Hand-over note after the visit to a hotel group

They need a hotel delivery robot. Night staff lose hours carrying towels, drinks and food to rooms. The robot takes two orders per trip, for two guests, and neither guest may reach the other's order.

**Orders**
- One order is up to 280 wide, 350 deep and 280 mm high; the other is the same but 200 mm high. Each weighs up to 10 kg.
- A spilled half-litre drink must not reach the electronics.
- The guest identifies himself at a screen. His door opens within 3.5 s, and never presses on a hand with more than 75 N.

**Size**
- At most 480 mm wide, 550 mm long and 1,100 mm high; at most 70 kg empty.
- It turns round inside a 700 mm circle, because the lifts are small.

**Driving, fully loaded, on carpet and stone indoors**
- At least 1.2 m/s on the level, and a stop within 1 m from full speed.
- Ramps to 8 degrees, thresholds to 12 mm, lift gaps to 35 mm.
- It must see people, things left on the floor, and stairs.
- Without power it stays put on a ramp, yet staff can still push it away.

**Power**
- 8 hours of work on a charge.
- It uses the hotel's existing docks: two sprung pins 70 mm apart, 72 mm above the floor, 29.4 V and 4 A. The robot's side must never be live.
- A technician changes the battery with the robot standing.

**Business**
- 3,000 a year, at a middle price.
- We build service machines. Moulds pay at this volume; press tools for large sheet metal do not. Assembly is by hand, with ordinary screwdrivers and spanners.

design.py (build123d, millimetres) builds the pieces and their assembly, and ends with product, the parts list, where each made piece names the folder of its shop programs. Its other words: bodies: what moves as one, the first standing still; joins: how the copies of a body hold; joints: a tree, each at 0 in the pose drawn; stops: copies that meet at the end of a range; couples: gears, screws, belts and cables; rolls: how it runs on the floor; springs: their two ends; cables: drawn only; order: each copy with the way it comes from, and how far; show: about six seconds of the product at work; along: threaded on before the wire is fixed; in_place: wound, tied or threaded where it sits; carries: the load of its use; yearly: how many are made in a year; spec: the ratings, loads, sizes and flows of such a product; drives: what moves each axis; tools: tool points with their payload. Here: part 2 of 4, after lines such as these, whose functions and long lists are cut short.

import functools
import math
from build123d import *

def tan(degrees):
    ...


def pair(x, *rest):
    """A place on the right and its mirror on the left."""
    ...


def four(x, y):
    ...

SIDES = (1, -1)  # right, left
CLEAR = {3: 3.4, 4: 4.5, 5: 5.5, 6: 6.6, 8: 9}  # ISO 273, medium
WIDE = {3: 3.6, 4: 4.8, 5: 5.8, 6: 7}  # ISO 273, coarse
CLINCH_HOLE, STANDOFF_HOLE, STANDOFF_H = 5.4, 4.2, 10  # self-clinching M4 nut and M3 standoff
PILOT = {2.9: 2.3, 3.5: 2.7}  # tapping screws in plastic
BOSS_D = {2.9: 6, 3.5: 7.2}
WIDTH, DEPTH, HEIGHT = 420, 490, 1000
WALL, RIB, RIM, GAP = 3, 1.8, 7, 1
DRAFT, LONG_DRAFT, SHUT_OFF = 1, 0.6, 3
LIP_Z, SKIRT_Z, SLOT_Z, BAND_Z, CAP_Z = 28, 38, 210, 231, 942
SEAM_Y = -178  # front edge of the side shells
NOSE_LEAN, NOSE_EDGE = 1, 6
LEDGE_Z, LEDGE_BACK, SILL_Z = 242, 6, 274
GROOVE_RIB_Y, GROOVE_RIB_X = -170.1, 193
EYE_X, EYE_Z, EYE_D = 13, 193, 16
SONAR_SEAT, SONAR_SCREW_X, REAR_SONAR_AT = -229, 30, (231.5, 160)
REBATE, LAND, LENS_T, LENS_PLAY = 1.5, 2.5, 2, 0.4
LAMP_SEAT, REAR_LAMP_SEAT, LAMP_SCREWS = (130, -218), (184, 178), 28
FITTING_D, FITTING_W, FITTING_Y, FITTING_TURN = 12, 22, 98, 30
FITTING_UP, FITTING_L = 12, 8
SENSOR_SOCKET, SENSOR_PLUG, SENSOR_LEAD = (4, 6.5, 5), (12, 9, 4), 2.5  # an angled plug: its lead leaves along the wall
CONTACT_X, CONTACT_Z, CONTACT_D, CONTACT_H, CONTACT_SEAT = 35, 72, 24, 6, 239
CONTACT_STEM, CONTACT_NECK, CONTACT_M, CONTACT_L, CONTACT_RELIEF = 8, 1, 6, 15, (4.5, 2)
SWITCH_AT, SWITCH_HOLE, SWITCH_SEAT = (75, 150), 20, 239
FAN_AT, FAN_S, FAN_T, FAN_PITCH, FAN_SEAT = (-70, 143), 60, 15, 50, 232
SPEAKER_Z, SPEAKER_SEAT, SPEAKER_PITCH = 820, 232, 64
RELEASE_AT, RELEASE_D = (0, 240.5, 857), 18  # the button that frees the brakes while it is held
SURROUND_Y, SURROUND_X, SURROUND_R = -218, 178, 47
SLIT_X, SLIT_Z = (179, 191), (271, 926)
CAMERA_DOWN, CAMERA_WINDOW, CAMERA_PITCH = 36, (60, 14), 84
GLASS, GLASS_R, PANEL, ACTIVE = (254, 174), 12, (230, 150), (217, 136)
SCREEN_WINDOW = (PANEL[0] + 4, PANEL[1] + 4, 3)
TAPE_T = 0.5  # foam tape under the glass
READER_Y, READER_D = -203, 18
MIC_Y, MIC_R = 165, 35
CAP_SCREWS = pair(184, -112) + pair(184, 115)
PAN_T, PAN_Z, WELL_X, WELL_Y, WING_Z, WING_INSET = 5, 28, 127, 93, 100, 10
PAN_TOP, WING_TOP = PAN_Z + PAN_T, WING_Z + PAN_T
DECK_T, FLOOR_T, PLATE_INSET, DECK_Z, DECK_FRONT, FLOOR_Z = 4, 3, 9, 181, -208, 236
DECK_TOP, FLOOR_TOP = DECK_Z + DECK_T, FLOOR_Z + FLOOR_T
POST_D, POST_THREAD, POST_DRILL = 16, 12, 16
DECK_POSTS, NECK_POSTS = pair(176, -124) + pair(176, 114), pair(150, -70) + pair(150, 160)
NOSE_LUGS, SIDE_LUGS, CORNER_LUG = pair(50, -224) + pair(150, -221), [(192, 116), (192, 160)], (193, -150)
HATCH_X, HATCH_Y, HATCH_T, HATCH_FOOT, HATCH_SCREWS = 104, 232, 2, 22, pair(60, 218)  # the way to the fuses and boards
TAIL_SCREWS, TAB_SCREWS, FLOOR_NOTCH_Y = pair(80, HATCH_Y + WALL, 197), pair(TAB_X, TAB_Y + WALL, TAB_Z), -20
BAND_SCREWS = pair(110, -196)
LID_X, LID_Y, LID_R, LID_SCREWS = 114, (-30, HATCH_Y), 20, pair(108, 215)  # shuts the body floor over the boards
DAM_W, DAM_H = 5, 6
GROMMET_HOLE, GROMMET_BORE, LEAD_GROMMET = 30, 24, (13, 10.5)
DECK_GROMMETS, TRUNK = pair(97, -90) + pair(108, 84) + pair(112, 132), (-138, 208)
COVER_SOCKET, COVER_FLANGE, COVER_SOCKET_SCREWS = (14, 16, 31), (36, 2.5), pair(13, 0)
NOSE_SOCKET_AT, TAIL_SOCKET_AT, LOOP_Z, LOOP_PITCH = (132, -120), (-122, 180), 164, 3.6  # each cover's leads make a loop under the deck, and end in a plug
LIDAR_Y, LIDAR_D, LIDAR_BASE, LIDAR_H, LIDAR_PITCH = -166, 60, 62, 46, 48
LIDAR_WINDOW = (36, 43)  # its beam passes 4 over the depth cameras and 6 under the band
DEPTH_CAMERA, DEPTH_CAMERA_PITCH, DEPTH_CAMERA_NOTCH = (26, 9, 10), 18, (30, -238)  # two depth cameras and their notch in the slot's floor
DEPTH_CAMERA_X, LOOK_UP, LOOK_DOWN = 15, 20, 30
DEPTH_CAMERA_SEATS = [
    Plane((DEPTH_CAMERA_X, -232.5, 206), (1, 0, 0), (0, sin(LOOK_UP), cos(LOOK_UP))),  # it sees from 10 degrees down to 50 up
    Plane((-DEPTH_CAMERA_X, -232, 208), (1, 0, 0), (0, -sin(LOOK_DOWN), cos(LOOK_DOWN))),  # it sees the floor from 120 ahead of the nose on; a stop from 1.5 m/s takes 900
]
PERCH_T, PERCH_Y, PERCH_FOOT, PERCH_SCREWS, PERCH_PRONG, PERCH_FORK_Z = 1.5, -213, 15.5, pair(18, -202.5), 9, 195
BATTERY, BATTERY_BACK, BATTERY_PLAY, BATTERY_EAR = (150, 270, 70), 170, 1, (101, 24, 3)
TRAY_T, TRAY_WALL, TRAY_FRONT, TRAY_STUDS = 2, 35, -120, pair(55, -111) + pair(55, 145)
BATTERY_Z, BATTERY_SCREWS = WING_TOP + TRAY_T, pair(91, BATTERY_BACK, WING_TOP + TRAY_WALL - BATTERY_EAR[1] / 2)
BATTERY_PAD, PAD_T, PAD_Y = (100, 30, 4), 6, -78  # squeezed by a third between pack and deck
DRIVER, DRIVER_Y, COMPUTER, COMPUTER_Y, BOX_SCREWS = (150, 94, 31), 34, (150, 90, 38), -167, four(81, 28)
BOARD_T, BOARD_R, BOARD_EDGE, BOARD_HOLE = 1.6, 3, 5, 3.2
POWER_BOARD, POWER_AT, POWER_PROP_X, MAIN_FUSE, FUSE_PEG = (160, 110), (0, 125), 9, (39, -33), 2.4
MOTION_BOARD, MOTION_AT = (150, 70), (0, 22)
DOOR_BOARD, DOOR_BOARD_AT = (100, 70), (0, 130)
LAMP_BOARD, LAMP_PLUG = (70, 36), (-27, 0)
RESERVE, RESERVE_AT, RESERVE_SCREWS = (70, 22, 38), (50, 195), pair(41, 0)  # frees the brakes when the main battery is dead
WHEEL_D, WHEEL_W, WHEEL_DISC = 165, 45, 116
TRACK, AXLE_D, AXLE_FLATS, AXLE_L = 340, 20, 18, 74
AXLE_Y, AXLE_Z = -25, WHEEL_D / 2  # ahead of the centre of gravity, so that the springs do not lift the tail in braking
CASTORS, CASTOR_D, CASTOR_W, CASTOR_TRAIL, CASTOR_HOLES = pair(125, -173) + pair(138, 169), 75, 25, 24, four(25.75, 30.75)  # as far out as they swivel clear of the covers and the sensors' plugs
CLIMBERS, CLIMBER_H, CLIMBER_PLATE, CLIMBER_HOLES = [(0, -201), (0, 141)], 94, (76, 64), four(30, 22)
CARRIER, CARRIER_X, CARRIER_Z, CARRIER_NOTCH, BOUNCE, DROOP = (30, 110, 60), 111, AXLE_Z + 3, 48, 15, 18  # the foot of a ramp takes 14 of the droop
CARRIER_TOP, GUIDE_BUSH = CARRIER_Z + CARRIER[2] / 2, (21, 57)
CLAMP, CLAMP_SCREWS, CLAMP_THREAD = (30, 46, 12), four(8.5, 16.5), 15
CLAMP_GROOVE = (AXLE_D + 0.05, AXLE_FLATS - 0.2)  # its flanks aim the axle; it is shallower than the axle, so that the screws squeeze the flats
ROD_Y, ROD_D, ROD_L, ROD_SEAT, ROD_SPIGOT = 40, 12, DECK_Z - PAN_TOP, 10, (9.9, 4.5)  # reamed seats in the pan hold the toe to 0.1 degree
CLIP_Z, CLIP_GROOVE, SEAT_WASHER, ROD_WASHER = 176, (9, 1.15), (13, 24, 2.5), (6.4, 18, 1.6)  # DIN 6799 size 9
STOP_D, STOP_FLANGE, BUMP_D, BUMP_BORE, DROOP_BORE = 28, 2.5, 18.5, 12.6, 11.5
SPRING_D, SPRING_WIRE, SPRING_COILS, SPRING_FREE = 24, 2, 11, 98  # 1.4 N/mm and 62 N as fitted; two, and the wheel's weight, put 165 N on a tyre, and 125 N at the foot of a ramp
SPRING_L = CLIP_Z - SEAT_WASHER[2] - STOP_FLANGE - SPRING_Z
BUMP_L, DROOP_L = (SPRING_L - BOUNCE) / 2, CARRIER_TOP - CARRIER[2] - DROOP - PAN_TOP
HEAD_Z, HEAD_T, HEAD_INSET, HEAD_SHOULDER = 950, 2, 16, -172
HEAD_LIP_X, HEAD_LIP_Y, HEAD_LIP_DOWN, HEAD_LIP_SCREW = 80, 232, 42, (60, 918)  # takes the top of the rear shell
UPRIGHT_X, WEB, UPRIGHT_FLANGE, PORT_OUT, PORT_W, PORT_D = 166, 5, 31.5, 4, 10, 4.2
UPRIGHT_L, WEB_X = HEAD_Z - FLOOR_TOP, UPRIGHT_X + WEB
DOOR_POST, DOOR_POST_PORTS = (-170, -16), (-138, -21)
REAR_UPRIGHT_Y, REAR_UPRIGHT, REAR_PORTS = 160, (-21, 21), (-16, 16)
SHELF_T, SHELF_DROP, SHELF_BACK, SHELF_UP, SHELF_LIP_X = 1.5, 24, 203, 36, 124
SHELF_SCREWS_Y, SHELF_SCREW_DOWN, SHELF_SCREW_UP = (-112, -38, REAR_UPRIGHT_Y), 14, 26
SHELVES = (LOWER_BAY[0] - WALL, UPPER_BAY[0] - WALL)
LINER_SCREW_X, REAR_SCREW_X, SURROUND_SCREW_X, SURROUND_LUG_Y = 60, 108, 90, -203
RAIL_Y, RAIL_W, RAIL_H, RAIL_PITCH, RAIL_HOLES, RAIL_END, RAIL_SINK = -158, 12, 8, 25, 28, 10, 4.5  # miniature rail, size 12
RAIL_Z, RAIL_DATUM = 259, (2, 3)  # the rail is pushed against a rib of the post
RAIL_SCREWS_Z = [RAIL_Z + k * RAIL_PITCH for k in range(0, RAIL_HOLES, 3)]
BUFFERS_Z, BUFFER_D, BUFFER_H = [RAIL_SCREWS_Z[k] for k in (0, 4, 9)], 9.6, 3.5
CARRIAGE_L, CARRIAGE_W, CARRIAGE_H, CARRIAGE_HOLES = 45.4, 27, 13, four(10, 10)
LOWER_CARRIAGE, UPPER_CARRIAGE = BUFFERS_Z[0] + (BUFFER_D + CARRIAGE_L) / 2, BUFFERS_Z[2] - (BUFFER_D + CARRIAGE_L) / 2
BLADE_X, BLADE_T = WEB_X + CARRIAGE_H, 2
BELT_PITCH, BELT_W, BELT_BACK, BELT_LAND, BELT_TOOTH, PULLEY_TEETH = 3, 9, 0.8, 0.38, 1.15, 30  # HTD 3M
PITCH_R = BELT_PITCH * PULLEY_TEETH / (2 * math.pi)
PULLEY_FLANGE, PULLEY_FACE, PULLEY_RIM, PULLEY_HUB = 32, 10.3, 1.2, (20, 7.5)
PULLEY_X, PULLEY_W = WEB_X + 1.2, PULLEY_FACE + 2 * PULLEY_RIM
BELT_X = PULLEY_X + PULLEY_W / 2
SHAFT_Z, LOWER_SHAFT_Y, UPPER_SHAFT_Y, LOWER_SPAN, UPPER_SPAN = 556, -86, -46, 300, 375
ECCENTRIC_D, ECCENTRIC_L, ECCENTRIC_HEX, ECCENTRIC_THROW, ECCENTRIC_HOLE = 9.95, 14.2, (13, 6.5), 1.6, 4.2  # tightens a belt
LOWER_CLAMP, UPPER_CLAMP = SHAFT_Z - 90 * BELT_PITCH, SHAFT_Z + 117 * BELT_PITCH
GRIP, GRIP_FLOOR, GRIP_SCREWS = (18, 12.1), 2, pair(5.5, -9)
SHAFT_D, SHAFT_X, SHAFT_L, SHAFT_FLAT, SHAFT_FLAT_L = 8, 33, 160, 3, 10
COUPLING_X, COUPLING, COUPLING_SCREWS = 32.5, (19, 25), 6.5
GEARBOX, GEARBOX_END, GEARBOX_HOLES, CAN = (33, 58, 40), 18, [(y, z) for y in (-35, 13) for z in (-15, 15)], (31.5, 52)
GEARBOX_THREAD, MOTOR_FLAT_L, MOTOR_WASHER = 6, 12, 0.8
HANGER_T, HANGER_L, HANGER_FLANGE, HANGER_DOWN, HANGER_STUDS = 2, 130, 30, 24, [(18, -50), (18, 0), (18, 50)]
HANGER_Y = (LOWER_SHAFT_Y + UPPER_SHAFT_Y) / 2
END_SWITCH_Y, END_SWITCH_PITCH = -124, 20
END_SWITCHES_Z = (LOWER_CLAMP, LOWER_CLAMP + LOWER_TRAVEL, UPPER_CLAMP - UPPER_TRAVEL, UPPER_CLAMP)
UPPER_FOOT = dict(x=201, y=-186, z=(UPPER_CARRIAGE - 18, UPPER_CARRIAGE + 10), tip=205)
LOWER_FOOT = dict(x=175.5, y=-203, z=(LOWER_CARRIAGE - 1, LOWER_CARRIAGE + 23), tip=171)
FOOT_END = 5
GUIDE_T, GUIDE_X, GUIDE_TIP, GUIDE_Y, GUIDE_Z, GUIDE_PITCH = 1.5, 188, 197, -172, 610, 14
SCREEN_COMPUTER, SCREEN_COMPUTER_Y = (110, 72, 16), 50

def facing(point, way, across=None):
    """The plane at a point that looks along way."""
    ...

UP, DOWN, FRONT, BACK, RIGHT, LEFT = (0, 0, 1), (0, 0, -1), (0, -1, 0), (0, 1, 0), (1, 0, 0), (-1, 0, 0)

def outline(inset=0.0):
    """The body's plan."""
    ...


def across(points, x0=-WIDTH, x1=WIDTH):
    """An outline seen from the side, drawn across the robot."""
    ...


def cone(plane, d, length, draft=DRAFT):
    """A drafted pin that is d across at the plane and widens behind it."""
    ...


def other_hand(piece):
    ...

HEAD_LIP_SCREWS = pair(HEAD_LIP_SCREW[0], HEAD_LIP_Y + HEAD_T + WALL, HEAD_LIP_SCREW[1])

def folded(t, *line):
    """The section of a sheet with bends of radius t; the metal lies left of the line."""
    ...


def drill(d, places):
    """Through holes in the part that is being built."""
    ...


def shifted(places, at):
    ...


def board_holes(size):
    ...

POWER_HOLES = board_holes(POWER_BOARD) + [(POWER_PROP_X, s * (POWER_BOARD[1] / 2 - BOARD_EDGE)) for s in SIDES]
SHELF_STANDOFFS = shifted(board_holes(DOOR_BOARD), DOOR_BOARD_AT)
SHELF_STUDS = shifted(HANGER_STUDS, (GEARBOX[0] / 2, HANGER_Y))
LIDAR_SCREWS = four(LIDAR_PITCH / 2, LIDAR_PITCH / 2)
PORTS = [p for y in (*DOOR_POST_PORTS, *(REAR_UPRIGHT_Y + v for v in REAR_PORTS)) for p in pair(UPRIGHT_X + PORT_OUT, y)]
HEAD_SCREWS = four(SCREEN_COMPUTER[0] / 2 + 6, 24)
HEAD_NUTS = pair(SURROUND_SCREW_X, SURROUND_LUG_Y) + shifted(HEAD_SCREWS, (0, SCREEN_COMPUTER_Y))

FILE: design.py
def make_body_floor():
    with BuildPart() as floor:
        with BuildSketch() as plan:
            add(outline(PLATE_INSET))
            add(Pos(0, LEDGE_BACK) * outline(WALL + 2), mode=Mode.INTERSECT)
            with Locations((0, DEPTH / 2)):  # open over the boards
                RectangleRounded(2 * HATCH_X - 8, DEPTH - 2 * FLOOR_NOTCH_Y, 20, mode=Mode.SUBTRACT)
            fillet(plan.vertices().group_by(Axis.Y)[-1], 8)
        extrude(amount=FLOOR_T)
        drill(WIDE[6], NECK_POSTS)
        drill(WIDE[5], PORTS)
        drill(CLINCH_HOLE, BAND_SCREWS + LID_SCREWS + pair(*CORNER_LUG))
        drill(20, pair(BELT_X, LOWER_SHAFT_Y))  # room for the idlers as their belts are tightened
        drill(GROMMET_HOLE, [TRUNK])
    return floor.part


def lid_plan(grow=0):
    with BuildSketch() as plan:
        with Locations((0, LID_Y[1])):
            Rectangle(2 * (LID_X + grow), LID_Y[1] - LID_Y[0] + grow, align=(Align.CENTER, Align.MAX))
        fillet(plan.vertices().group_by(Axis.Y)[0], LID_R + grow)
    return plan.sketch


def make_board_cover():
    with BuildPart() as lid:
        extrude(lid_plan(), amount=FLOOR_T)
        fillet(lid.edges().filter_by(Axis.Z).group_by(Axis.Y)[-1], 4)
        drill(WIDE[4], LID_SCREWS)
    return lid.part


def make_spill_dam():
    """A strip that is stuck round the board cover: what reaches the body floor runs off at its rim."""
    with BuildPart() as dam:
        extrude(lid_plan(GAP + DAM_W) - lid_plan(GAP), amount=DAM_H)
    return dam.part


def make_head_plate():
    with BuildPart() as plate:
        with BuildSketch():
            add(outline(HEAD_INSET))
            split(bisect_by=facing((0, HEAD_SHOULDER, 0), BACK))
            RectangleRounded(2 * (SURROUND_X - 5), -2 * (SURROUND_Y + 5), SURROUND_R - 5)
            with Locations((0, -85), (0, 150)):
                RectangleRounded(250, 70, 12, mode=Mode.SUBTRACT)
            with Locations((0, READER_Y - 10)):
                RectangleRounded(34, 70, 12, mode=Mode.SUBTRACT)
        extrude(amount=HEAD_T)
        with BuildSketch(Plane.YZ):
            add(folded(HEAD_T, (HEAD_LIP_Y - 20, 0), (HEAD_LIP_Y, 0), (HEAD_LIP_Y, -HEAD_LIP_DOWN)))
        extrude(amount=HEAD_LIP_X, both=True)
        drill(CLINCH_HOLE, [facing((x, y, z - HEAD_Z), BACK) for x, y, z in HEAD_LIP_SCREWS])
        drill(WIDE[5], PORTS)
        drill(CLEAR[4], CAP_SCREWS)
        drill(CLINCH_HOLE, HEAD_NUTS)
        drill(GROMMET_HOLE, pair(*TRUNK))
    return plate.part


def make_shelf():
    t, front, back = SHELF_T, SURROUND_Y + WALL, SHELF_BACK + SHELF_T
    with BuildPart() as shelf:
        with BuildSketch(Plane.XY.offset(-t)):
            with Locations((0, (front + back) / 2)):
                RectangleRounded(2 * UPRIGHT_X - 6 * t, back - front - 6 * t, 36)
            with Locations(*pair(100, -60)):
                RectangleRounded(70, 170, 12, mode=Mode.SUBTRACT)
        extrude(amount=t)
        with BuildSketch(Plane.XZ.offset(-DOOR_POST[0])):
            add(folded(t, (UPRIGHT_X, -SHELF_DROP), (UPRIGHT_X, 0), (UPRIGHT_X - 10, 0)))
            mirror(about=Plane.YZ)
        extrude(amount=DOOR_POST[0] - REAR_UPRIGHT_Y - 12)
        with BuildSketch(Plane.YZ):
            add(folded(t, (front + 10, 0), (front, 0), (front, -SHELF_DROP)))
            add(folded(t, (back - 10, -t), (back, -t), (back, SHELF_UP)))
        extrude(amount=SHELF_LIP_X, both=True)
        with Locations(*shelf_nuts(0, True)):
            Cylinder(CLINCH_HOLE / 2, 4 * t, mode=Mode.SUBTRACT)
        drill(CLEAR[4], [facing(p, BACK) for p in pair(LINER_SCREW_X, back, SHELF_SCREW_UP)])
        drill(STANDOFF_HOLE, SHELF_STANDOFFS)
        drill(4, SHELF_STUDS)
    return shelf.part


def shelf_nuts(z, front):
    """Where the clinch nuts sit inside a shelf's flanges."""
    sides = [facing((s * (UPRIGHT_X - SHELF_T), y, z - SHELF_SCREW_DOWN), (-s, 0, 0)) for s in SIDES for y in SHELF_SCREWS_Y]
    back = [facing(p, FRONT) for p in pair(REAR_SCREW_X, SHELF_BACK, z + SHELF_SCREW_UP)]
    return sides + back + [facing(p, BACK) for p in pair(SURROUND_SCREW_X, SURROUND_Y + WALL + SHELF_T, z - SHELF_SCREW_DOWN) if front]


def make_battery_tray():
    """A channel that bridges the well; the pack slides in from behind, and is screwed to its two ears."""
    t, x, back = TRAY_T, BATTERY[0] / 2 + BATTERY_PLAY + TRAY_T, BATTERY_BACK - BATTERY_EAR[2]
    with BuildPart() as tray:
        with BuildSketch(Plane.XZ.offset(-TRAY_FRONT)):
            add(folded(t, (-x, TRAY_WALL), (-x, 0), (x, 0), (x, TRAY_WALL)))
        extrude(amount=TRAY_FRONT - back + 4 * t)
        with BuildSketch(Plane.XY.offset(TRAY_WALL)):
            add(folded(t, (x, back - 20), (x, back - t), (BATTERY_EAR[0], back - t)))
            mirror(about=Plane.YZ)
        extrude(amount=BATTERY_EAR[1], dir=DOWN)
        drill(4, TRAY_STUDS)
        drill(CLINCH_HOLE, [facing((x, y, z - WING_TOP), BACK) for x, y, z in BATTERY_SCREWS])
    return tray.part


def make_camera_bracket():
    """It stands on the deck, and holds each depth camera on two prongs, under the scanner's beam."""
    with BuildPart() as bracket:
        with BuildSketch(Plane.YZ):
            add(folded(PERCH_T, (PERCH_Y, PERCH_FORK_Z), (PERCH_Y, DECK_TOP), (PERCH_Y + PERCH_FOOT, DECK_TOP)))
        extrude(amount=DEPTH_CAMERA_X + (DEPTH_CAMERA_PITCH + PERCH_PRONG) / 2, both=True)
        for seat in DEPTH_CAMERA_SEATS:
            tip, screws = seat.from_local_coords((0, -DEPTH_CAMERA[1] / 2)), [seat.location * Pos(p) for p in pair(DEPTH_CAMERA_PITCH / 2, 0)]
            knee = tip + seat.y_dir * (PERCH_Y - tip.Y) / seat.y_dir.Y
            with BuildSketch(*[Plane.YZ.offset(p.position.X) for p in screws]):
                add(folded(PERCH_T, (tip.Y, tip.Z), (PERCH_Y, knee.Z), (PERCH_Y, PERCH_FORK_Z)))
            extrude(amount=PERCH_PRONG / 2, both=True)
            with Locations(*screws):
                Cylinder(CLEAR[3] / 2, 4 * PERCH_T, mode=Mode.SUBTRACT)
        drill(CLEAR[4], [(x, y, DECK_TOP) for x, y in PERCH_SCREWS])
    return bracket.part


def make_neck_hatch():
    with BuildPart() as hatch:
        with BuildSketch(Plane.YZ):
            add(folded(HATCH_T, (-HATCH_FOOT, 0), (0, 0), (0, FLOOR_Z - DECK_TOP - GAP)))
        extrude(amount=HATCH_X, both=True)
        fillet(hatch.edges().filter_by(Axis.Y).group_by(Axis.Z)[-1] + hatch.edges().filter_by(Axis.Z).group_by(Axis.Y)[0], 3)
        drill(WIDE[4] + 0.4, shifted(HATCH_SCREWS, (0, -HATCH_Y)))
        drill(CLINCH_HOLE, [facing((x, 0, z - DECK_TOP), BACK) for x, _, z in TAIL_SCREWS])
    return hatch.part


def make_battery_pad():
    with BuildPart() as pad:
        with BuildSketch():
            RectangleRounded(*BATTERY_PAD)
        extrude(amount=PAD_T)
    return pad.part


def make_screen_tape():
    with BuildPart() as tape:
        with BuildSketch():
            RectangleRounded(*GLASS, GLASS_R)
            RectangleRounded(*SCREEN_WINDOW, mode=Mode.SUBTRACT)
        extrude(amount=TAPE_T)
    return tape.part


HANGER_Z = SHELVES[1] - SHELF_T
MOTOR_SCREWS = [(LOWER_SHAFT_Y + y, SHAFT_Z + z) for y, z in GEARBOX_HOLES] + [(UPPER_SHAFT_Y - y, SHAFT_Z + z) for y, z in GEARBOX_HOLES]


def make_motor_bracket():
    at = lambda y, z: facing((0, y - HANGER_Y, z - HANGER_Z), RIGHT)
    with BuildPart() as hanger:
        with BuildSketch(Plane.XZ):
            add(folded(HANGER_T, (HANGER_FLANGE, 0), (0, 0), (0, SHAFT_Z - HANGER_DOWN - HANGER_Z)))
        extrude(amount=HANGER_L / 2, both=True)
        fillet(hanger.edges().filter_by(Axis.X).group_by(Axis.Z)[0] + hanger.edges().filter_by(Axis.Z).group_by(Axis.X)[-1], 4)
        drill(WIDE[4], HANGER_STUDS + [at(*p) for p in MOTOR_SCREWS])
        drill(15, [at(LOWER_SHAFT_Y, SHAFT_Z), at(UPPER_SHAFT_Y, SHAFT_Z)])
    return hanger.part


@functools.cache
def door_bracket(upper):
    """A blade from the belt clamp over the carriage and out through the slot, with a foot for the leaf. Its origin lies on the carriage."""
    foot, z, clamp, shaft = (UPPER_FOOT, UPPER_CARRIAGE, UPPER_CLAMP, UPPER_SHAFT_Y) if upper else (LOWER_FOOT, LOWER_CARRIAGE, LOWER_CLAMP, LOWER_SHAFT_Y)
    front, tip, belt = foot["y"] - RAIL_Y, foot["tip"] - BLADE_X, shaft - PITCH_R - RAIL_Y
    line = [(0, belt + 4), (0, front), (tip, front)] if upper else [(tip, front), (BLADE_T, front), (BLADE_T, belt + 4)]
    with BuildPart() as bracket:
        with BuildSketch():
            add(folded(BLADE_T, *line))
        extrude(amount=40, both=True)
        with BuildSketch(Plane.YZ) as side:
            Rectangle(30, 30)
            with Locations((-10, sum(foot["z"]) / 2 - z)):
                Rectangle(-front, foot["z"][1] - foot["z"][0] + 2 * FOOT_END, align=(Align.MAX, Align.CENTER))
            with Locations((0, clamp - z)):
                Rectangle(belt + 4, GRIP[0] + 2, align=(Align.MIN, Align.CENTER))
            fillet(side.vertices(), 2)
        extrude(amount=40, both=True, mode=Mode.INTERSECT)
        drill(WIDE[3], [facing((0, y, v), RIGHT) for y, v in CARRIAGE_HOLES + [(belt + y, clamp - z + v) for v, y in GRIP_SCREWS]])
        drill(WIDE[3], [facing((foot["x"] - BLADE_X, front, v - z), BACK) for v in foot["z"]])
    return bracket.part


def make_right_upper_bracket():
    return door_bracket(True)


def make_left_upper_bracket():
    return other_hand(door_bracket(True))


def make_right_lower_bracket():
    return door_bracket(False)


def make_left_lower_bracket():
    return other_hand(door_bracket(False))


def make_door_guide():
    """It hooks the upper leaf's foot into a groove of the side shell; that leaf in turn shuts in the top of the lower one."""
    with BuildPart() as guide:
        with BuildSketch():
            add(folded(GUIDE_T, (GUIDE_TIP, GUIDE_Y), (GUIDE_X, GUIDE_Y), (GUIDE_X, UPPER_FOOT["y"]), (UPPER_FOOT["tip"], UPPER_FOOT["y"])))
        extrude(amount=GUIDE_PITCH / 2 + FOOT_END, both=True)
        fillet(guide.edges().filter_by(Axis.Y).filter_by_position(Axis.X, GUIDE_TIP - GAP, WIDTH), 2)
        drill(WIDE[3], [facing((UPPER_FOOT["x"], UPPER_FOOT["y"], s * GUIDE_PITCH / 2), BACK) for s in SIDES])
    return guide.part


# Extruded uprights


def upright_section(span, ports, flanges):
    """A web with screw ports and stiffening flanges on its outer side."""
    with BuildSketch() as section:
        with Locations((0, sum(span) / 2)):
            Rectangle(WEB, span[1] - span[0], align=(Align.MIN, Align.CENTER))
        with Locations(*[(0, y) for y in ports]):
            Rectangle(PORT_OUT + WEB, PORT_W, align=(Align.MIN, Align.CENTER))
        with Locations(*[(0, y) for y in flanges]):
            Rectangle(UPRIGHT_FLANGE, 3, align=(Align.MIN, Align.CENTER))
        fillet(section.vertices(), 1)
        with Locations(*[(PORT_OUT, y) for y in ports]):
            Circle(PORT_D / 2, mode=Mode.SUBTRACT)
    return section.sketch


def door_post_section():
    with BuildSketch() as section:
        add(upright_section(DOOR_POST, DOOR_POST_PORTS, [DOOR_POST[1] - 1.5]))
        with Locations((WEB, RAIL_Y - RAIL_W / 2)):
            Rectangle(*RAIL_DATUM, align=(Align.MIN, Align.MAX))
    return section.sketch


def rear_upright_section():
    return upright_section(REAR_UPRIGHT, REAR_PORTS, [REAR_UPRIGHT[0] + 1.5, REAR_UPRIGHT[1] - 1.5])


PORT_THREAD = 14
IDLERS = [(LOWER_SHAFT_Y, SHAFT_Z - LOWER_SPAN), (UPPER_SHAFT_Y, SHAFT_Z + UPPER_SPAN)]
IDLER_SCREWS = shifted(IDLERS, (ECCENTRIC_THROW, 0))
SHAFTS = [(LOWER_SHAFT_Y, SHAFT_Z), (UPPER_SHAFT_Y, SHAFT_Z)]
SWITCH_SCREWS = [(END_SWITCH_Y, z + s * END_SWITCH_PITCH / 2) for z in END_SWITCHES_Z for s in SIDES]
SWITCH_LEADS = (END_SWITCH_Y + 1, BUFFERS_Z[1])


def upright(section, ports, holes):
    with BuildPart() as post:
        extrude(section, amount=UPRIGHT_L)
        with Locations(*[(PORT_OUT, y, z) for y in ports for z in (0, UPRIGHT_L)]):
            Cylinder(2.5, 2 * PORT_THREAD, mode=Mode.SUBTRACT)
        for d, places in holes:
            drill(d, [facing((0, y, z - FLOOR_TOP), RIGHT) for y, z in places])
    return post.part


def door_post(switches):
    shelves = [(y, z - SHELF_SCREW_DOWN) for y in SHELF_SCREWS_Y[:2] for z in SHELVES]
    holes = [(3, [(RAIL_Y, z) for z in RAIL_SCREWS_Z]), (WIDE[4], shelves), (4, IDLER_SCREWS), (SHAFT_D + 2, SHAFTS)]
    return upright(door_post_section(), DOOR_POST_PORTS, holes + [(3, SWITCH_SCREWS), (LEAD_GROMMET[0], [SWITCH_LEADS])] * switches)


def make_right_door_post():
    return door_post(True)


def make_left_door_post():
    return other_hand(door_post(False))


def make_rear_upright():
    return upright(rear_upright_section(), REAR_PORTS, [(WIDE[4], [(0, z - SHELF_SCREW_DOWN) for z in SHELVES])])


# Turned, milled and small moulded pieces

STANDING = (Align.CENTER, Align.CENTER, Align.MIN)
HANGING = (Align.CENTER, Align.CENTER, Align.MAX)
EDGE = 0.5


def turned(*profile):
    """A body of revolution from (radius, z) corners."""
    with BuildPart() as body:
        with BuildSketch(Plane.XZ):
            Polygon(*profile, align=None)
        revolve(axis=Axis.Z)
    return body.part


def ring(bore, d, z0, z1):
    return turned((bore / 2, z0), (d / 2, z0), (d / 2, z1), (bore / 2, z1))


def washer(bore, d, t):
    return ring(bore, d, 0, t)


def spacer(d, length):
    """A round post, tapped M6 at both ends."""
    with BuildPart() as post:
        Cylinder(d / 2, length, align=STANDING)
        chamfer(post.edges().filter_by(GeomType.CIRCLE), EDGE)
        with Locations((0, 0, 0), (0, 0, length)):
            Cylinder(3, 2 * POST_THREAD, mode=Mode.SUBTRACT)
            Cylinder(2.5, 2 * POST_DRILL, mode=Mode.SUBTRACT)
    return post.part


def make_deck_post():
    return spacer(POST_D, DECK_Z - WING_TOP)


def make_neck_post():
    return spacer(POST_D, FLOOR_Z - DECK_TOP)


def make_guide_rod():
    """Its shoulder stands on the pan, and its top lies under the deck."""
    (d, spigot), groove = ROD_SPIGOT, CLIP_Z - PAN_TOP
    with BuildPart() as rod:
        Cylinder(ROD_D / 2, ROD_L, align=STANDING)
        Cylinder(d / 2, spigot, align=HANGING)
        ends = rod.edges().filter_by(GeomType.CIRCLE).sort_by(Axis.Z)
        chamfer([ends[0], ends[-1]], EDGE)
        add(ring(CLIP_GROOVE[0], ROD_D + 1, groove, groove + CLIP_GROOVE[1]), mode=Mode.SUBTRACT)
        with Locations((0, 0, -spigot), (0, 0, ROD_L)):
            Cylinder(3, 2 * POST_THREAD, mode=Mode.SUBTRACT)
            Cylinder(2.5, 2 * POST_DRILL, mode=Mode.SUBTRACT)
    return rod.part


def make_wheel_carrier():
    floor = AXLE_Z - AXLE_FLATS / 2 - CARRIER_Z
    with BuildPart() as carrier:
        Box(*CARRIER)
        drill(GUIDE_BUSH[0], [(0, s * ROD_Y) for s in SIDES])
        chamfer(carrier.edges().filter_by(GeomType.CIRCLE).group_by(Axis.Z)[-1], EDGE)
        with Locations((0, 0, floor)):
            Box(CARRIER[0], CLAMP_GROOVE[0], CARRIER[2], align=STANDING, mode=Mode.SUBTRACT)
        with Locations((0, 0, floor + CLAMP_GROOVE[1])):
            Box(CARRIER[0], CARRIER_NOTCH, CARRIER[2], align=STANDING, mode=Mode.SUBTRACT)
            with Locations(*CLAMP_SCREWS):
                Hole(3, CLAMP_THREAD)
                Hole(2.5, CLAMP_THREAD + 3)
    return carrier.part


def make_belt_eccentric():
    """An idler's axle: a spanner turns it about its screw until the belt is tight, and the screw then clamps it to the post."""
    flats, high = ECCENTRIC_HEX
    with BuildPart() as axle:
        Cylinder(ECCENTRIC_D / 2, ECCENTRIC_L, align=STANDING)
        chamfer(axle.edges().sort_by(Axis.Z)[0], EDGE)
        with BuildSketch(Plane.XY.offset(ECCENTRIC_L)):
            RegularPolygon(flats / 2, 6, major_radius=False)
        extrude(amount=high)
        drill(ECCENTRIC_HOLE, [(ECCENTRIC_THROW, 0)])
    return axle.part


def flatted_shaft(d, length, flat):
    with BuildPart() as shaft:
        Cylinder(d / 2, length, align=STANDING)
        chamfer(shaft.edges().filter_by(GeomType.CIRCLE), EDGE)
        with Locations((SHAFT_FLAT + d / 2, 0, 0), (SHAFT_FLAT + d / 2, 0, length)):
            Box(d, d, 2 * flat, mode=Mode.SUBTRACT)
    return shaft.part


def make_half_shaft():
    return flatted_shaft(SHAFT_D, SHAFT_L, SHAFT_FLAT_L)


def make_charging_contact():
    with BuildPart() as pad:
        Cylinder(CONTACT_D / 2, CONTACT_H, align=STANDING)
        chamfer(pad.edges().sort_by(Axis.Z)[-1], 2 * EDGE)
        Cylinder(CONTACT_STEM / 2, CONTACT_NECK, align=HANGING)
        Cylinder(CONTACT_M / 2, CONTACT_L, align=HANGING)
        chamfer(pad.edges().sort_by(Axis.Z)[0], 2 * EDGE)
        add(ring(CONTACT_RELIEF[0], CONTACT_D, -CONTACT_NECK - CONTACT_RELIEF[1], -CONTACT_NECK), mode=Mode.SUBTRACT)
    return pad.part


def make_axle_clamp():
    with BuildPart() as clamp:
        Box(*CLAMP, align=STANDING)
        drill(CLEAR[6], CLAMP_SCREWS)
    return clamp.part


def make_suspension_spring():
    return ring(SPRING_D - 2 * SPRING_WIRE, SPRING_D, 0, SPRING_L)


def make_bump_stop():
    """It seats one end of a spring; two meet nose to nose."""
    top = STOP_FLANGE + BUMP_L
    bore, nose = BUMP_BORE / 2 + top * tan(LONG_DRAFT), BUMP_D / 2 + BUMP_L * tan(LONG_DRAFT)
    return turned((bore, 0), (STOP_D / 2, 0), (STOP_D / 2 - 0.1, STOP_FLANGE), (nose, STOP_FLANGE), (BUMP_D / 2, top), (BUMP_BORE / 2, top))


def make_droop_stop():
    return ring(DROOP_BORE, STOP_D, 0, DROOP_L)


def make_belt_clamp():
    """The belt lies between a toothed jaw and a plain wall, with its pitch line on y = 0; the door bracket shuts it in."""
    (length, high), floor = GRIP, Plane.XY.offset(GRIP_FLOOR - GRIP[1])
    with BuildPart() as clamp:
        with BuildSketch(floor):
            with Locations((0, -4.3)):
                RectangleRounded(length + 0.6, 17, 0.6)
        extrude(amount=-GRIP_FLOOR)
        with BuildSketch(floor):
            with Locations((0, -BELT_BACK)):
                Rectangle(length, 2.4, align=(Align.CENTER, Align.MAX))
            with Locations((0, BELT_LAND + BELT_TOOTH + 0.1)):
                Rectangle(length, 2.2, align=(Align.CENTER, Align.MIN))
                with GridLocations(BELT_PITCH, 1, 6, 1):
                    Trapezoid(1.6, BELT_TOOTH + 0.1, 72, rotation=180, align=(Align.CENTER, Align.MIN))
            with Locations(*GRIP_SCREWS):
                Circle(BOSS_D[2.9] / 2 + 0.2)
        extrude(amount=high - GRIP_FLOOR, taper=LONG_DRAFT)
        add([cone(facing((x, y, 0), UP), PILOT[2.9] + 0.1, high - GRIP_FLOOR, -LONG_DRAFT) for x, y in GRIP_SCREWS], mode=Mode.SUBTRACT)
    return clamp.part


def make_door_buffer():
    """Its spigot stands in a counterbore of the rail."""
    return turned((1.6, -RAIL_SINK), (2.8, -RAIL_SINK), (2.9, 0), (BUFFER_D / 2, 0), (BUFFER_D / 2 - 0.05, BUFFER_H), (1.7, BUFFER_H))


# Circuit boards


def board(size, holes):
    with BuildPart() as bare:
        with BuildSketch():
            RectangleRounded(*size, BOARD_R)
        extrude(amount=BOARD_T)
        drill(BOARD_HOLE, holes)
    return bare.part


LAMP_HOLES = [(0, s * LAMP_SCREWS / 2) for s in SIDES]


def make_power_board():
    with BuildPart() as bare:
        add(board(POWER_BOARD, POWER_HOLES))
        drill(FUSE_PEG, [MAIN_FUSE])
    return bare.part


def make_motion_board():
    return board(MOTION_BOARD, board_holes(MOTION_BOARD))


def make_door_board():
    return board(DOOR_BOARD, board_holes(DOOR_BOARD))


def make_lamp_board():
    return board(LAMP_BOARD, LAMP_HOLES)


# Bought: hub motor, with its axis along z and its outer face toward +z

STATOR_D, STATOR_W, STATOR_SLOTS, MAGNETS, HUB_BEARING, HUB_BEARINGS_Z = 96, 24, 27, 30, (37, 9), (-20, 9)
AXLE_BORE, BRAKE_D, BRAKE_Z, BRAKE_DISC_Z = 12.5, 90, (-42, -23), (-27.5, -25)


def make_hub_motor_stator():
    with BuildPart() as stator:
        with BuildSketch():
            Circle(STATOR_D / 2)
            Circle(STATOR_D / 2 - 20, mode=Mode.SUBTRACT)
            with PolarLocations(STATOR_D / 2 - 6, STATOR_SLOTS):
                Rectangle(16, 3.5, mode=Mode.SUBTRACT)
        extrude(amount=STATOR_W / 2, both=True)
        Cylinder(STATOR_D / 2 - 19, 6)
        add(ring(AXLE_BORE, AXLE_D, -AXLE_L, HUB_BEARINGS_Z[1] + HUB_BEARING[1]))
        add(ring(AXLE_BORE, AXLE_D + 4, HUB_BEARINGS_Z[0] + HUB_BEARING[1], HUB_BEARINGS_Z[1]))
        with Locations(*pair(AXLE_FLATS, 0, -AXLE_L)):
            Box(AXLE_FLATS, AXLE_D, CLAMP[0] + 0.5, align=STANDING, mode=Mode.SUBTRACT)
    return stator.part


def make_hub_brake():
    r, (z0, z1), (low, high) = BRAKE_D / 2, BRAKE_Z, BRAKE_DISC_Z
    return turned((AXLE_D / 2, z0), (r, z0), (r, z1), (18, z1), (18, high + 0.1), (r - 5, high + 0.1), (r - 5, low - 0.1), (AXLE_D / 2, low - 0.1))

def make_hub_brake_disc():
    r, bore, (low, high) = BRAKE_D / 2 - 7, AXLE_D / 2 + 1.5, BRAKE_DISC_Z
    return turned((bore, low), (r, low), (r, high), (16, high), (16, 1 - WHEEL_W / 2), (bore, 1 - WHEEL_W / 2))


def make_hub_motor_encoder():
    return ring(AXLE_D + 4, 50, 3, 7)


def make_hub_motor_rotor():
    r, w, seat, (near, far) = WHEEL_DISC / 2, WHEEL_W / 2, HUB_BEARING[0] / 2, HUB_BEARINGS_Z
    bore = AXLE_D / 2 + 1.5
    outside = [(bore, 1 - w), (r, 1 - w), (r, w - 2), (r - 3, w - 2), (r - 4, w - 3.5), (21, w - 1.5), (20, w), (0, w)]
    inside = [(0, w - 3), (seat - 2, w - 3), (seat - 2, far + 9), (seat, far + 9), (seat, far), (seat + 4, far), (seat + 4, 16), (r - 6, 16), (r - 6, -17), (seat + 4, -17), (seat + 4, near + 9), (seat, near + 9), (seat, near), (seat - 2, near), (seat - 2, near - 0.5), (bore, near - 0.5)]
    with BuildPart() as rotor:
        add(turned(*outside, *inside))
        with PolarLocations(STATOR_D / 2 + 2.7, MAGNETS):
            Box(4, 8, STATOR_W)
    return rotor.part


def make_tyre():
    with BuildPart() as tyre:
        Cylinder(WHEEL_D / 2, WHEEL_W)
        fillet(tyre.edges().filter_by(GeomType.CIRCLE), 10)
        Hole(WHEEL_DISC / 2)
    return tyre.part


def make_hub_bearing_inner_ring():
    return ring(AXLE_D, 28.4, 0, HUB_BEARING[1])


def make_hub_bearing_outer_ring():
    return ring(28.5, HUB_BEARING[0], 0, HUB_BEARING[1])


# Bought: castor, hanging from z = 0 and trailing toward +y

CASTOR_PLATE, CASTOR_SHEET, CASTOR_CROWN, CASTOR_HUB = (67, 77), 2.5, -11.5, 32
CASTOR_AXLE = facing((0, CASTOR_TRAIL, CASTOR_D / 2 - WING_Z), RIGHT)


def make_castor_plate():
    under = CASTOR_CROWN - CASTOR_SHEET - 0.1
    with BuildPart() as plate:
        with BuildSketch():
            RectangleRounded(*CASTOR_PLATE, 6)
        extrude(amount=-CASTOR_SHEET)
        drill(8.2, CASTOR_HOLES)
        add(turned((0, -1), (18, -1), (18, -CASTOR_SHEET), (23, -7), (5, -7), (5, under), (7.5, under), (5, under - 2.4), (0, under - 2.4)))
    return plate.part


def make_castor_fork():
    x, axle = CASTOR_HUB / 2 + CASTOR_SHEET, CASTOR_AXLE.origin
    with BuildPart() as fork:
        with BuildSketch(Plane.XZ):
            add(folded(CASTOR_SHEET, (x, -WING_Z), (x, CASTOR_CROWN), (-x, CASTOR_CROWN), (-x, -WING_Z)))
        extrude(amount=CASTOR_D, both=True)
        with BuildSketch(Plane.YZ) as side:
            Polygon((-24, 0), (-24, -22), (axle.Y - 6, axle.Z - 11), (axle.Y + 14, axle.Z - 11), (24, -18), (24, 0), align=None)
            fillet(side.vertices().group_by(Axis.Y)[0], 8)
        extrude(amount=x, both=True, mode=Mode.INTERSECT)
        add(turned((0, CASTOR_CROWN), (25, CASTOR_CROWN), (23, -7), (0, -7)))
        Hole(5.05)
        with Locations(CASTOR_AXLE):
            Cylinder(4, 2 * x + 2)
    return fork.part


def make_castor_wheel():
    with BuildPart() as wheel:
        Cylinder(CASTOR_D / 2, CASTOR_W)
        fillet(wheel.edges().filter_by(GeomType.CIRCLE), 5)
        with Locations((0, 0, CASTOR_W / 2), (0, 0, -CASTOR_W / 2)):
            Cylinder(CASTOR_D / 3, 14, mode=Mode.SUBTRACT)
        Cylinder(9, CASTOR_HUB - 0.4)
        Hole(4.05)
    return wheel.part


CLIMBER_AXLE = facing((0, 0, CASTOR_D / 2 - CLIMBER_H), RIGHT)


def make_climbing_fork():
    with BuildPart() as fork:
        with BuildSketch():
            RectangleRounded(*CLIMBER_PLATE, 6)
        extrude(amount=-CASTOR_SHEET)
        drill(CLEAR[6], CLIMBER_HOLES)
        with BuildSketch(*[Plane.YZ.offset(s * (CASTOR_HUB + CASTOR_SHEET) / 2) for s in SIDES]) as leg:
            Trapezoid(CLIMBER_PLATE[1] - 6, 11 - CLIMBER_AXLE.origin.Z, 75, rotation=180, align=(Align.CENTER, Align.MIN))
            fillet(leg.vertices().group_by(Axis.Y)[0], 8)
        extrude(amount=CASTOR_SHEET / 2, both=True)
        with Locations(CLIMBER_AXLE):
            Cylinder(4, CASTOR_HUB + 2 * CASTOR_SHEET + 2)
    return fork.part


# Bought: door drives


def rail_bar(z0, z1, play=0.0):
    w, waist = RAIL_W / 2 + play, 5 + play
    half = [(w, -play), (w, 3.6), (waist, 4.6), (waist, 5.4), (w, 6.4), (w, RAIL_H + play)]
    return across([*half, *[(-y, z) for y, z in half[::-1]]], z0, z1)


def make_door_rail():
    with BuildPart() as rail:
        add(rail_bar(-RAIL_END, (RAIL_HOLES - 1) * RAIL_PITCH + RAIL_END))
        with Locations(*[(k * RAIL_PITCH, 0, RAIL_H) for k in range(RAIL_HOLES)]):
            CounterBoreHole(1.75, 3, RAIL_SINK)
    return rail.part


def make_door_carriage():
    with BuildPart() as carriage:
        with Locations((0, 0, 3)):
            Box(32.4, CARRIAGE_W, CARRIAGE_H - 3, align=STANDING)
            Box(CARRIAGE_L, CARRIAGE_W - 1, CARRIAGE_H - 3.5, align=STANDING)
        add(rail_bar(-CARRIAGE_L, CARRIAGE_L, 0.05), mode=Mode.SUBTRACT)
        with Locations(*[(x, y, CARRIAGE_H) for x, y in CARRIAGE_HOLES]):
            Hole(1.5, 3.5)
    return carriage.part


CAN_END = GEARBOX_END - GEARBOX[1] - CAN[1]


def make_door_motor():
    """Its shaft lies along x, the motor and its encoder toward -y."""
    with BuildPart() as motor:
        with Locations((0, GEARBOX_END - GEARBOX[1] / 2)):
            Box(*GEARBOX)
        fillet(motor.edges().filter_by(Axis.X), 3)
        with Locations(facing((0, CAN_END, 0), BACK)):
            Cylinder(CAN[0] / 2, CAN[1], align=STANDING)
            Cylinder(CAN[0] / 2 - 1.5, 12, align=HANGING)
        with Locations(Plane.YZ):
            Cylinder(6.5, GEARBOX[0] + 2)
            Hole(SHAFT_D / 2 + 0.03)
        with Locations(*[facing((GEARBOX[0] / 2, y, z), RIGHT) for y, z in GEARBOX_HOLES]):
            Cylinder(2, 2 * GEARBOX_THREAD, mode=Mode.SUBTRACT)
    return motor.part


MOTOR_SHAFT_L = GEARBOX[0] + 30


def make_door_motor_shaft():
    return flatted_shaft(SHAFT_D, MOTOR_SHAFT_L, MOTOR_FLAT_L)


def make_coupling():
    with BuildPart() as coupling:
        add(ring(SHAFT_D, COUPLING[0], -COUPLING[1] / 2, COUPLING[1] / 2))
        with Locations((6, 0, -2), (-6, 0, 0), (6, 0, 2)):  # the slits that let it flex
            Box(COUPLING[0], COUPLING[0], 0.6, mode=Mode.SUBTRACT)
        with Locations(*[facing((0, 0, s * COUPLING_SCREWS), RIGHT) for s in SIDES]):
            Cylinder(2, COUPLING[0], align=STANDING, mode=Mode.SUBTRACT)
    return coupling.part


def toothed_wheel(bore):
    with BuildPart() as wheel:
        with BuildSketch():
            Circle(PITCH_R - BELT_LAND)
            with PolarLocations(PITCH_R - BELT_LAND, PULLEY_TEETH, 180 / PULLEY_TEETH):
                Polygon((0.2, 1.15), (-1.28, 0.55), (-1.28, -0.55), (0.2, -1.15), align=None, mode=Mode.SUBTRACT)
        extrude(amount=PULLEY_W)
        with Locations((0, 0, 0), (0, 0, PULLEY_W - PULLEY_RIM)):
            Cylinder(PULLEY_FLANGE / 2, PULLEY_RIM, align=STANDING)
        Hole(bore / 2)
    return wheel.part


PULLEY_SCREW = PULLEY_W + PULLEY_HUB[1] / 2


def make_drive_pulley():
    with BuildPart() as pulley:
        add([toothed_wheel(SHAFT_D), ring(SHAFT_D, PULLEY_HUB[0], PULLEY_W, PULLEY_W + PULLEY_HUB[1])])
        with Locations(facing((0, 0, PULLEY_SCREW), RIGHT)):
            Cylinder(2, PULLEY_HUB[0], align=STANDING, mode=Mode.SUBTRACT)
    return pulley.part


def make_idler_pulley():
    with BuildPart() as idler:
        add([toothed_wheel(10), ring(10, 13, WEB_X + 0.1 - PULLEY_X, 0)])
    return idler.part


def belt(span):
    """An endless belt round pulleys at the origin and at x = span."""

    def at(s, depth):
        side, s = divmod(s, span + math.pi * PITCH_R)
        turn, r = max(s - span, 0) / PITCH_R, PITCH_R - depth
        x, y = min(s, span) + r * math.sin(turn), r * math.cos(turn)
        return (span - x, -y) if side % 2 else (x, y)

    tooth = [(-1, BELT_LAND), (-0.5, BELT_LAND + BELT_TOOTH), (0.5, BELT_LAND + BELT_TOOTH), (1, BELT_LAND)]
    teeth = Wire.make_polygon([at(k * BELT_PITCH + u, depth) for k in range(2 * span // BELT_PITCH + PULLEY_TEETH) for u, depth in tooth])
    with BuildPart() as loop:
        with BuildSketch(mode=Mode.PRIVATE) as back:
            with Locations((span / 2, 0)):
                SlotCenterToCenter(span, 2 * (PITCH_R + BELT_BACK))
        extrude(Face(back.wire(), [teeth]), amount=BELT_W, dir=UP, clean=False)
    return loop.part


def make_upper_belt():
    return belt(UPPER_SPAN)


def make_lower_belt():
    return belt(LOWER_SPAN)


def flanged_bush(bore, flange, length):
    r, seat = bore / 2, bore / 2 + 1.04  # sold oversize for an H7 hole
    return turned((r + 0.025, 1 - length), (r + 0.7, 1 - length), (seat, 1.5 - length), (seat, 0), (flange / 2, 0), (flange / 2, 1), (r + 0.025, 1))


def make_shaft_bush():
    return flanged_bush(SHAFT_D, 15, 5.5)


def make_door_switch():
    with BuildPart() as switch:
        Box(END_SWITCH_PITCH + 8, 9, 3.5, align=STANDING)
        Box(12, 9, 11.5, align=STANDING)
        drill(CLEAR[3], pair(END_SWITCH_PITCH / 2, 0))
    return switch.part


BRUSH = (8.5, SLIT_Z[1] - SLIT_Z[0], 1.5)
BRUSHES = (BLADE_X - 0.2 - BRUSH[0] / 2, SEAM_Y + WALL), (GUIDE_X + 0.2 + BRUSH[0] / 2, GROOVE_RIB_Y + 0.75)


def make_brush_strip():
    with BuildPart() as strip:
        Box(*BRUSH, align=STANDING)
    return strip.part


# Bought: supply, computers, sensors and switches


SOCKET_DEPTH, PLUG_GRIP = 6, 0.04
PLUGS = {  # width, height, cable
    "Power plug": (16, 9, 8), "Phase plug": (20, 8.5, 7), "Encoder plug": (16, 7, 5), "Supply plug": (7, 8, 4),
    "Network plug": (11.7, 8, 5), "USB plug": (12, 4.5, 3), "Signal plug": (10, 5, 3), "Two-pole plug": (6, 5, 3), "Screen plug": (22, 3, 1),
    "Cover plug": (22, 8, 4),
}  # fmt: skip
BATTERY_SOCKETS = {name: (kind, facing((x, BATTERY_BACK, 22), BACK)) for name, kind, x in (("power", "Power plug", 50), ("data", "Signal plug", -50))}
DRIVER_SOCKETS = {
    name: (kind, facing((x, -DRIVER[1] / 2, 14), FRONT))
    for name, kind, x in (("supply", "Power plug", 12), ("bus", "Signal plug", -8), ("stop", "Two-pole plug", -22), ("right phases", "Phase plug", 42), ("left phases", "Phase plug", -42), ("right encoder", "Encoder plug", 64), ("left encoder", "Encoder plug", -64))
}
COMPUTER_SOCKETS = {
    name: (kind, facing((s * COMPUTER[0] / 2, y, z), (s, 0, 0)))
    for name, kind, s, y, z in (("supply", "Supply plug", -1, 34, 20), ("motion", "Signal plug", -1, 18, 26), ("head", "Network plug", -1, 0, 31), ("floor camera", "USB plug", -1, -25, 26), ("camera", "USB plug", 1, -25, 26), ("lidar", "Network plug", 1, 10, 24))
}
LIDAR_SOCKETS = {name: (kind, facing((x, 0, 0), DOWN)) for name, kind, x in (("data", "Network plug", 7), ("supply", "Two-pole plug", -9))}
COVER_SOCKETS = {"mouth": ("Cover plug", facing((0, -COVER_SOCKET[1] / 2, LOOP_Z - DECK_Z), FRONT, UP))}
HEAD_SOCKETS = {
    **{name: (kind, facing((s * SCREEN_COMPUTER[0] / 2, y, 9), (s, 0, 0))) for name, kind, s, y in (("supply", "Supply plug", -1, 20), ("base", "Network plug", -1, 0), ("lower", "USB plug", 1, 20), ("upper", "USB plug", 1, 0), ("speaker", "Two-pole plug", 1, -20))},
    **{name: (kind, facing((x, s * SCREEN_COMPUTER[1] / 2, 9), (0, s, 0))) for name, kind, s, x in (("screen", "Screen plug", -1, 0), ("reader", "Signal plug", -1, 30), ("microphones", "USB plug", 1, 0))},
}


@functools.cache
def plug_body(kind, tight=0):
    width, height, _ = PLUGS[kind]
    with BuildPart() as body:
        with BuildSketch(Plane.XY.offset(-SOCKET_DEPTH)) as section:
            Rectangle(width + tight, height + tight)
            chamfer(section.vertices().group_by(Axis.Y)[0], height / 5)  # its key
        extrude(amount=SOCKET_DEPTH + 9)
    return body.part


def cable_plug(kind, spread=0):
    with BuildPart() as plug:
        add(plug_body(kind, PLUG_GRIP))
        with BuildSketch():
            SlotOverall(PLUGS[kind][2] + 0.2 + spread, PLUGS[kind][2] + 0.2)
        extrude(amount=2 * SOCKET_DEPTH, both=True, mode=Mode.SUBTRACT)
    return plug.part


def make_cover_plug():
    return cable_plug("Cover plug", 4 * LOOP_PITCH)


def socket_holes(sockets):
    return [plane.location * plug_body(kind) for kind, plane in sockets.values()]


def make_cover_socket():
    """It hangs by its flange; the boards' leads enter at its back."""
    with BuildPart() as socket:
        Box(*COVER_SOCKET, align=HANGING)
        Box(COVER_FLANGE[0], COVER_SOCKET[1], COVER_FLANGE[1], align=HANGING)
        drill(CLEAR[4], COVER_SOCKET_SCREWS)
        add(socket_holes(COVER_SOCKETS), mode=Mode.SUBTRACT)
        with BuildSketch(COVER_SOCKETS["mouth"][1].offset(-COVER_SOCKET[1])):
            SlotCenterToCenter(4 * LOOP_PITCH, PLUGS["Cover plug"][2] + 0.2)
        extrude(amount=SOCKET_DEPTH, mode=Mode.SUBTRACT)
    return socket.part


def make_battery():
    """A slide-in pack: its rear face has two ears, a grip and the sockets."""
    (reach, high, t), ears = BATTERY_EAR, [facing((x, y, z - BATTERY_Z), BACK) for x, y, z in BATTERY_SCREWS]
    with BuildPart() as pack:
        with Locations((0, BATTERY_BACK - BATTERY[1] / 2)):
            Box(*BATTERY, align=STANDING)
        fillet(pack.edges().sort_by(Axis.Y)[:-4], 6)
        with Locations((0, BATTERY_BACK - t / 2, ears[0].origin.Z)):
            Box(2 * reach, t, high)
        with BuildSketch(Plane.XY.offset(BATTERY[2] / 2)):
            with Locations((0, BATTERY_BACK)):
                RectangleRounded(100, 64, 12)
                RectangleRounded(84, 48, 6, mode=Mode.SUBTRACT)
        extrude(amount=10)
        drill(WIDE[4] + 0.4, ears)
        add(socket_holes(BATTERY_SOCKETS), mode=Mode.SUBTRACT)
    return pack.part


def make_reserve_battery():
    """It stands on the deck behind the power board, and is screwed down by two ears."""
    with BuildPart() as pack:
        Box(*RESERVE, align=STANDING)
        fillet(pack.edges().filter_by(Axis.Z), 3)
        Box(2 * RESERVE_SCREWS[0][0] + 10, RESERVE[1] - 10, 2, align=STANDING)
        drill(CLEAR[4], RESERVE_SCREWS)
    return pack.part


def cased(size, screws, fins, sockets):
    """An aluminium case on a flange, with cooling grooves in its top."""
    with BuildPart() as case:
        Box(*size, align=STANDING)
        Box(2 * screws[0][0] + 10, size[1] - 10, 2, align=STANDING)
        with Locations((0, 0, size[2])):
            with GridLocations(7, 1, fins, 1):
                Box(4, size[1] - 36, size[2] / 2, mode=Mode.SUBTRACT)
        drill(CLEAR[4], screws)
        add(socket_holes(sockets), mode=Mode.SUBTRACT)
    return case.part


def make_wheel_driver():
    return cased(DRIVER, BOX_SCREWS, 11, DRIVER_SOCKETS)


def make_navigation_computer():
    return cased(COMPUTER, BOX_SCREWS, 19, COMPUTER_SOCKETS)


def make_screen_computer():
    return cased(SCREEN_COMPUTER, HEAD_SCREWS, 9, HEAD_SOCKETS)


def make_lidar():
    with BuildPart() as scanner:
        Box(LIDAR_BASE, LIDAR_BASE, 19, align=STANDING)
        fillet(scanner.edges().filter_by(Axis.Z), 6)
        Cylinder(LIDAR_D / 2, LIDAR_H, align=STANDING)
        fillet(scanner.edges().sort_by(Axis.Z)[-1], 2)
        add(ring(LIDAR_D - 1, LIDAR_D + 1, *LIDAR_WINDOW), mode=Mode.SUBTRACT)
        with Locations(*LIDAR_SCREWS):
            Cylinder(1.5, 14, mode=Mode.SUBTRACT)
        add(socket_holes(LIDAR_SOCKETS), mode=Mode.SUBTRACT)
    return scanner.part


def make_depth_camera():
    with BuildPart() as camera:
        Box(*DEPTH_CAMERA, align=STANDING)
        fillet(camera.edges().filter_by(Axis.Z), 2)
        with Locations(*pair(DEPTH_CAMERA_PITCH / 2, 0)):
            Cylinder(1.5, 10, mode=Mode.SUBTRACT)
        with Locations(*[facing((x, -DEPTH_CAMERA[1] / 2, DEPTH_CAMERA[2] / 2), FRONT) for x in (-3.5, 3.5)]):
            Cylinder(2.5, 2, mode=Mode.SUBTRACT)
    return camera.part


def make_ultrasonic_sensor():
    reach = SONAR_SEAT + DEPTH / 2 - (EYE_Z - LIP_Z) * tan(NOSE_LEAN)
    with BuildPart() as sonar:
        Box(2 * SONAR_SCREW_X + 9, 18, 2.5, align=HANGING)
        Box(44, 14, 8, align=HANGING)
        with Locations(*pair(EYE_X, 0)):
            add(turned((0, 0), (EYE_D / 2, 0), (EYE_D / 2, reach), (EYE_D / 2 - 1.5, reach), (EYE_D / 2 - 1.5, reach - 1), (0, reach - 1)))
        drill(CLEAR[3], pair(SONAR_SCREW_X, 0))
    return sonar.part


PANE = (13, 9, 0.6)


@functools.cache
def sensor_socket(tight=0):
    with BuildPart() as body:
        with BuildSketch() as section:
            Rectangle(SENSOR_SOCKET[0] + tight, SENSOR_SOCKET[1] + tight)
            chamfer(section.vertices().group_by(Axis.X)[0], 1)  # its key
        extrude(amount=SENSOR_SOCKET[2])
    return body.part


def make_sensor_plug():
    with BuildPart() as plug:
        Box(*SENSOR_PLUG, align=HANGING)
        fillet(plug.edges().filter_by(Axis.Z), 2)
        add(sensor_socket(PLUG_GRIP))
        with Locations(facing((0, 0, -SENSOR_PLUG[2] / 2), RIGHT)):
            Cylinder(SENSOR_LEAD / 2 + 0.1, SENSOR_PLUG[0], align=STANDING, mode=Mode.SUBTRACT)
    return plug.part


def make_skirt_sensor():
    with BuildPart() as sensor:
        Box(FITTING_W, FITTING_W - 2, 1.5, align=STANDING)
        fillet(sensor.edges().filter_by(Axis.Z), 2.5)
        Cylinder(FITTING_D / 2, FITTING_L, align=HANGING)
        add(Pos(0, 0, -FITTING_L) * sensor_socket(), mode=Mode.SUBTRACT)
        with Locations((0, 0, 0.5)):
            Box(11, 7, 1, align=STANDING, mode=Mode.SUBTRACT)
            Box(*PANE, align=STANDING, mode=Mode.SUBTRACT)
    return sensor.part


def make_skirt_sensor_window():
    with BuildPart() as pane:
        Box(*PANE, align=STANDING)
    return pane.part


def make_stop_button_body():
    with BuildPart() as body:
        Cylinder(10, 5, align=STANDING)
        Cylinder(8, 10, align=HANGING)
        Cylinder(6.6, 5, align=STANDING, mode=Mode.SUBTRACT)
        with Locations((0, 0, -10)):
            Box(11, 11, 18, align=HANGING)
        with Locations(*[(x, y, -28) for x, y in four(3, 3.5)]):
            Box(2.8, 0.5, 6, align=HANGING)
    return body.part


def make_stop_button_head():
    with BuildPart() as head:
        add(turned((0, 4), (6.5, 4), (6.5, 13), (15, 13), (15, 27), (0, 27)))
        fillet(head.edges().sort_by(Axis.Z)[-1], 4)
    return head.part


def make_main_switch():
    r = SWITCH_HOLE / 2 - 0.15
    with BuildPart() as switch:
        Cylinder(11.5, 2, align=STANDING)
        Cylinder(r, 14, align=HANGING)
        with BuildSketch(Plane.XZ):  # sprung wings
            Polygon((r - 1, -2.5), (r + 0.7, -2.5), (r - 0.2, -13), (r - 1, -13), align=None)
            mirror(about=Plane.YZ)
        extrude(amount=2.5, both=True)
        with Locations(Location((0, 0, 1.5), (10, 0, 0))):
            Cylinder(8.3, 4)
        with Locations((0, 3.5, -14), (0, -3.5, -14)):
            Box(4.8, 0.8, 8, align=HANGING)
    return switch.part


def make_release_button():
    return turned((0, -33), (5, -33), (5, -26), (8, -26), (8, 0), (RELEASE_D / 2, 0), (RELEASE_D / 2 - 1, 2), (6.2, 2), (6, 1.6), (0, 1.6))


def make_fan():
    with BuildPart() as fan:
        with BuildSketch():
            RectangleRounded(FAN_S, FAN_S, 4)
        extrude(amount=2.5)
        Cylinder(FAN_S / 2, FAN_T, align=STANDING)
        Hole(FAN_S / 2 - 1.5)
        drill(WIDE[3], four(FAN_PITCH / 2, FAN_PITCH / 2))
        Cylinder(14, FAN_T - 1, align=STANDING)
        with PolarLocations(21, 3):
            Box(16, 3, 2, align=STANDING)
        with Locations((0, 0, 8.5)):
            with PolarLocations(19.5, 7):
                Box(14.5, 13, 1, rotation=(40, 0, 0))
    return fan.part


def make_speaker():
    with BuildPart() as speaker:
        Box(SPEAKER_PITCH + 9, 12, 2, align=HANGING)
        Box(52, 30, 16)
        with BuildSketch(Plane.XY.offset(8)):
            SlotOverall(44, 24)
        extrude(amount=-3, taper=45, mode=Mode.SUBTRACT)
        drill(CLEAR[3], pair(SPEAKER_PITCH / 2, 0))
    return speaker.part


def make_cargo_camera():
    with BuildPart() as camera:
        Box(CAMERA_PITCH + 9, 20, 2, align=STANDING)
        Box(CAMERA_WINDOW[0], 20, 6, align=STANDING)
        with BuildSketch():
            RectangleRounded(*CAMERA_WINDOW, 4)
        extrude(amount=-12)
        with Locations((0, 0, -12)):
            Cylinder(4, 2, mode=Mode.SUBTRACT)
        drill(CLEAR[3], pair(CAMERA_PITCH / 2, 0))
    return camera.part


def make_touchscreen_bezel():
    with BuildPart() as bezel:
        with BuildSketch():
            RectangleRounded(*GLASS, GLASS_R)
            Rectangle(*ACTIVE, mode=Mode.SUBTRACT)
        extrude(amount=TAPE_T - REBATE)
    return bezel.part


def make_touchscreen():
    with BuildPart() as screen:
        Box(*ACTIVE, REBATE - TAPE_T, align=HANGING)
        with Locations((0, 0, TAPE_T - REBATE)):
            Box(*PANEL, 5 + TAPE_T, align=HANGING)
    return screen.part


def make_fingerprint_reader():
    return turned((0, -10), (7, -10), (7, 0), (READER_D / 2, 0), (READER_D / 2 - 1, 1.2), (6.5, 1.2), (6, 0.4), (0, 0.4))


def make_microphone_array():
    with BuildPart() as array:
        Cylinder(MIC_R + 7, 3.5, align=HANGING)
        with PolarLocations(MIC_R, 6):
            Cylinder(2, 4, mode=Mode.SUBTRACT)
        Box(24, 24, 7, align=HANGING)
    return array.part


def make_antenna():
    with BuildPart() as film:
        Box(60, 14, 0.6, align=HANGING)
        Box(5, 5, 2.5, align=HANGING)
    return film.part
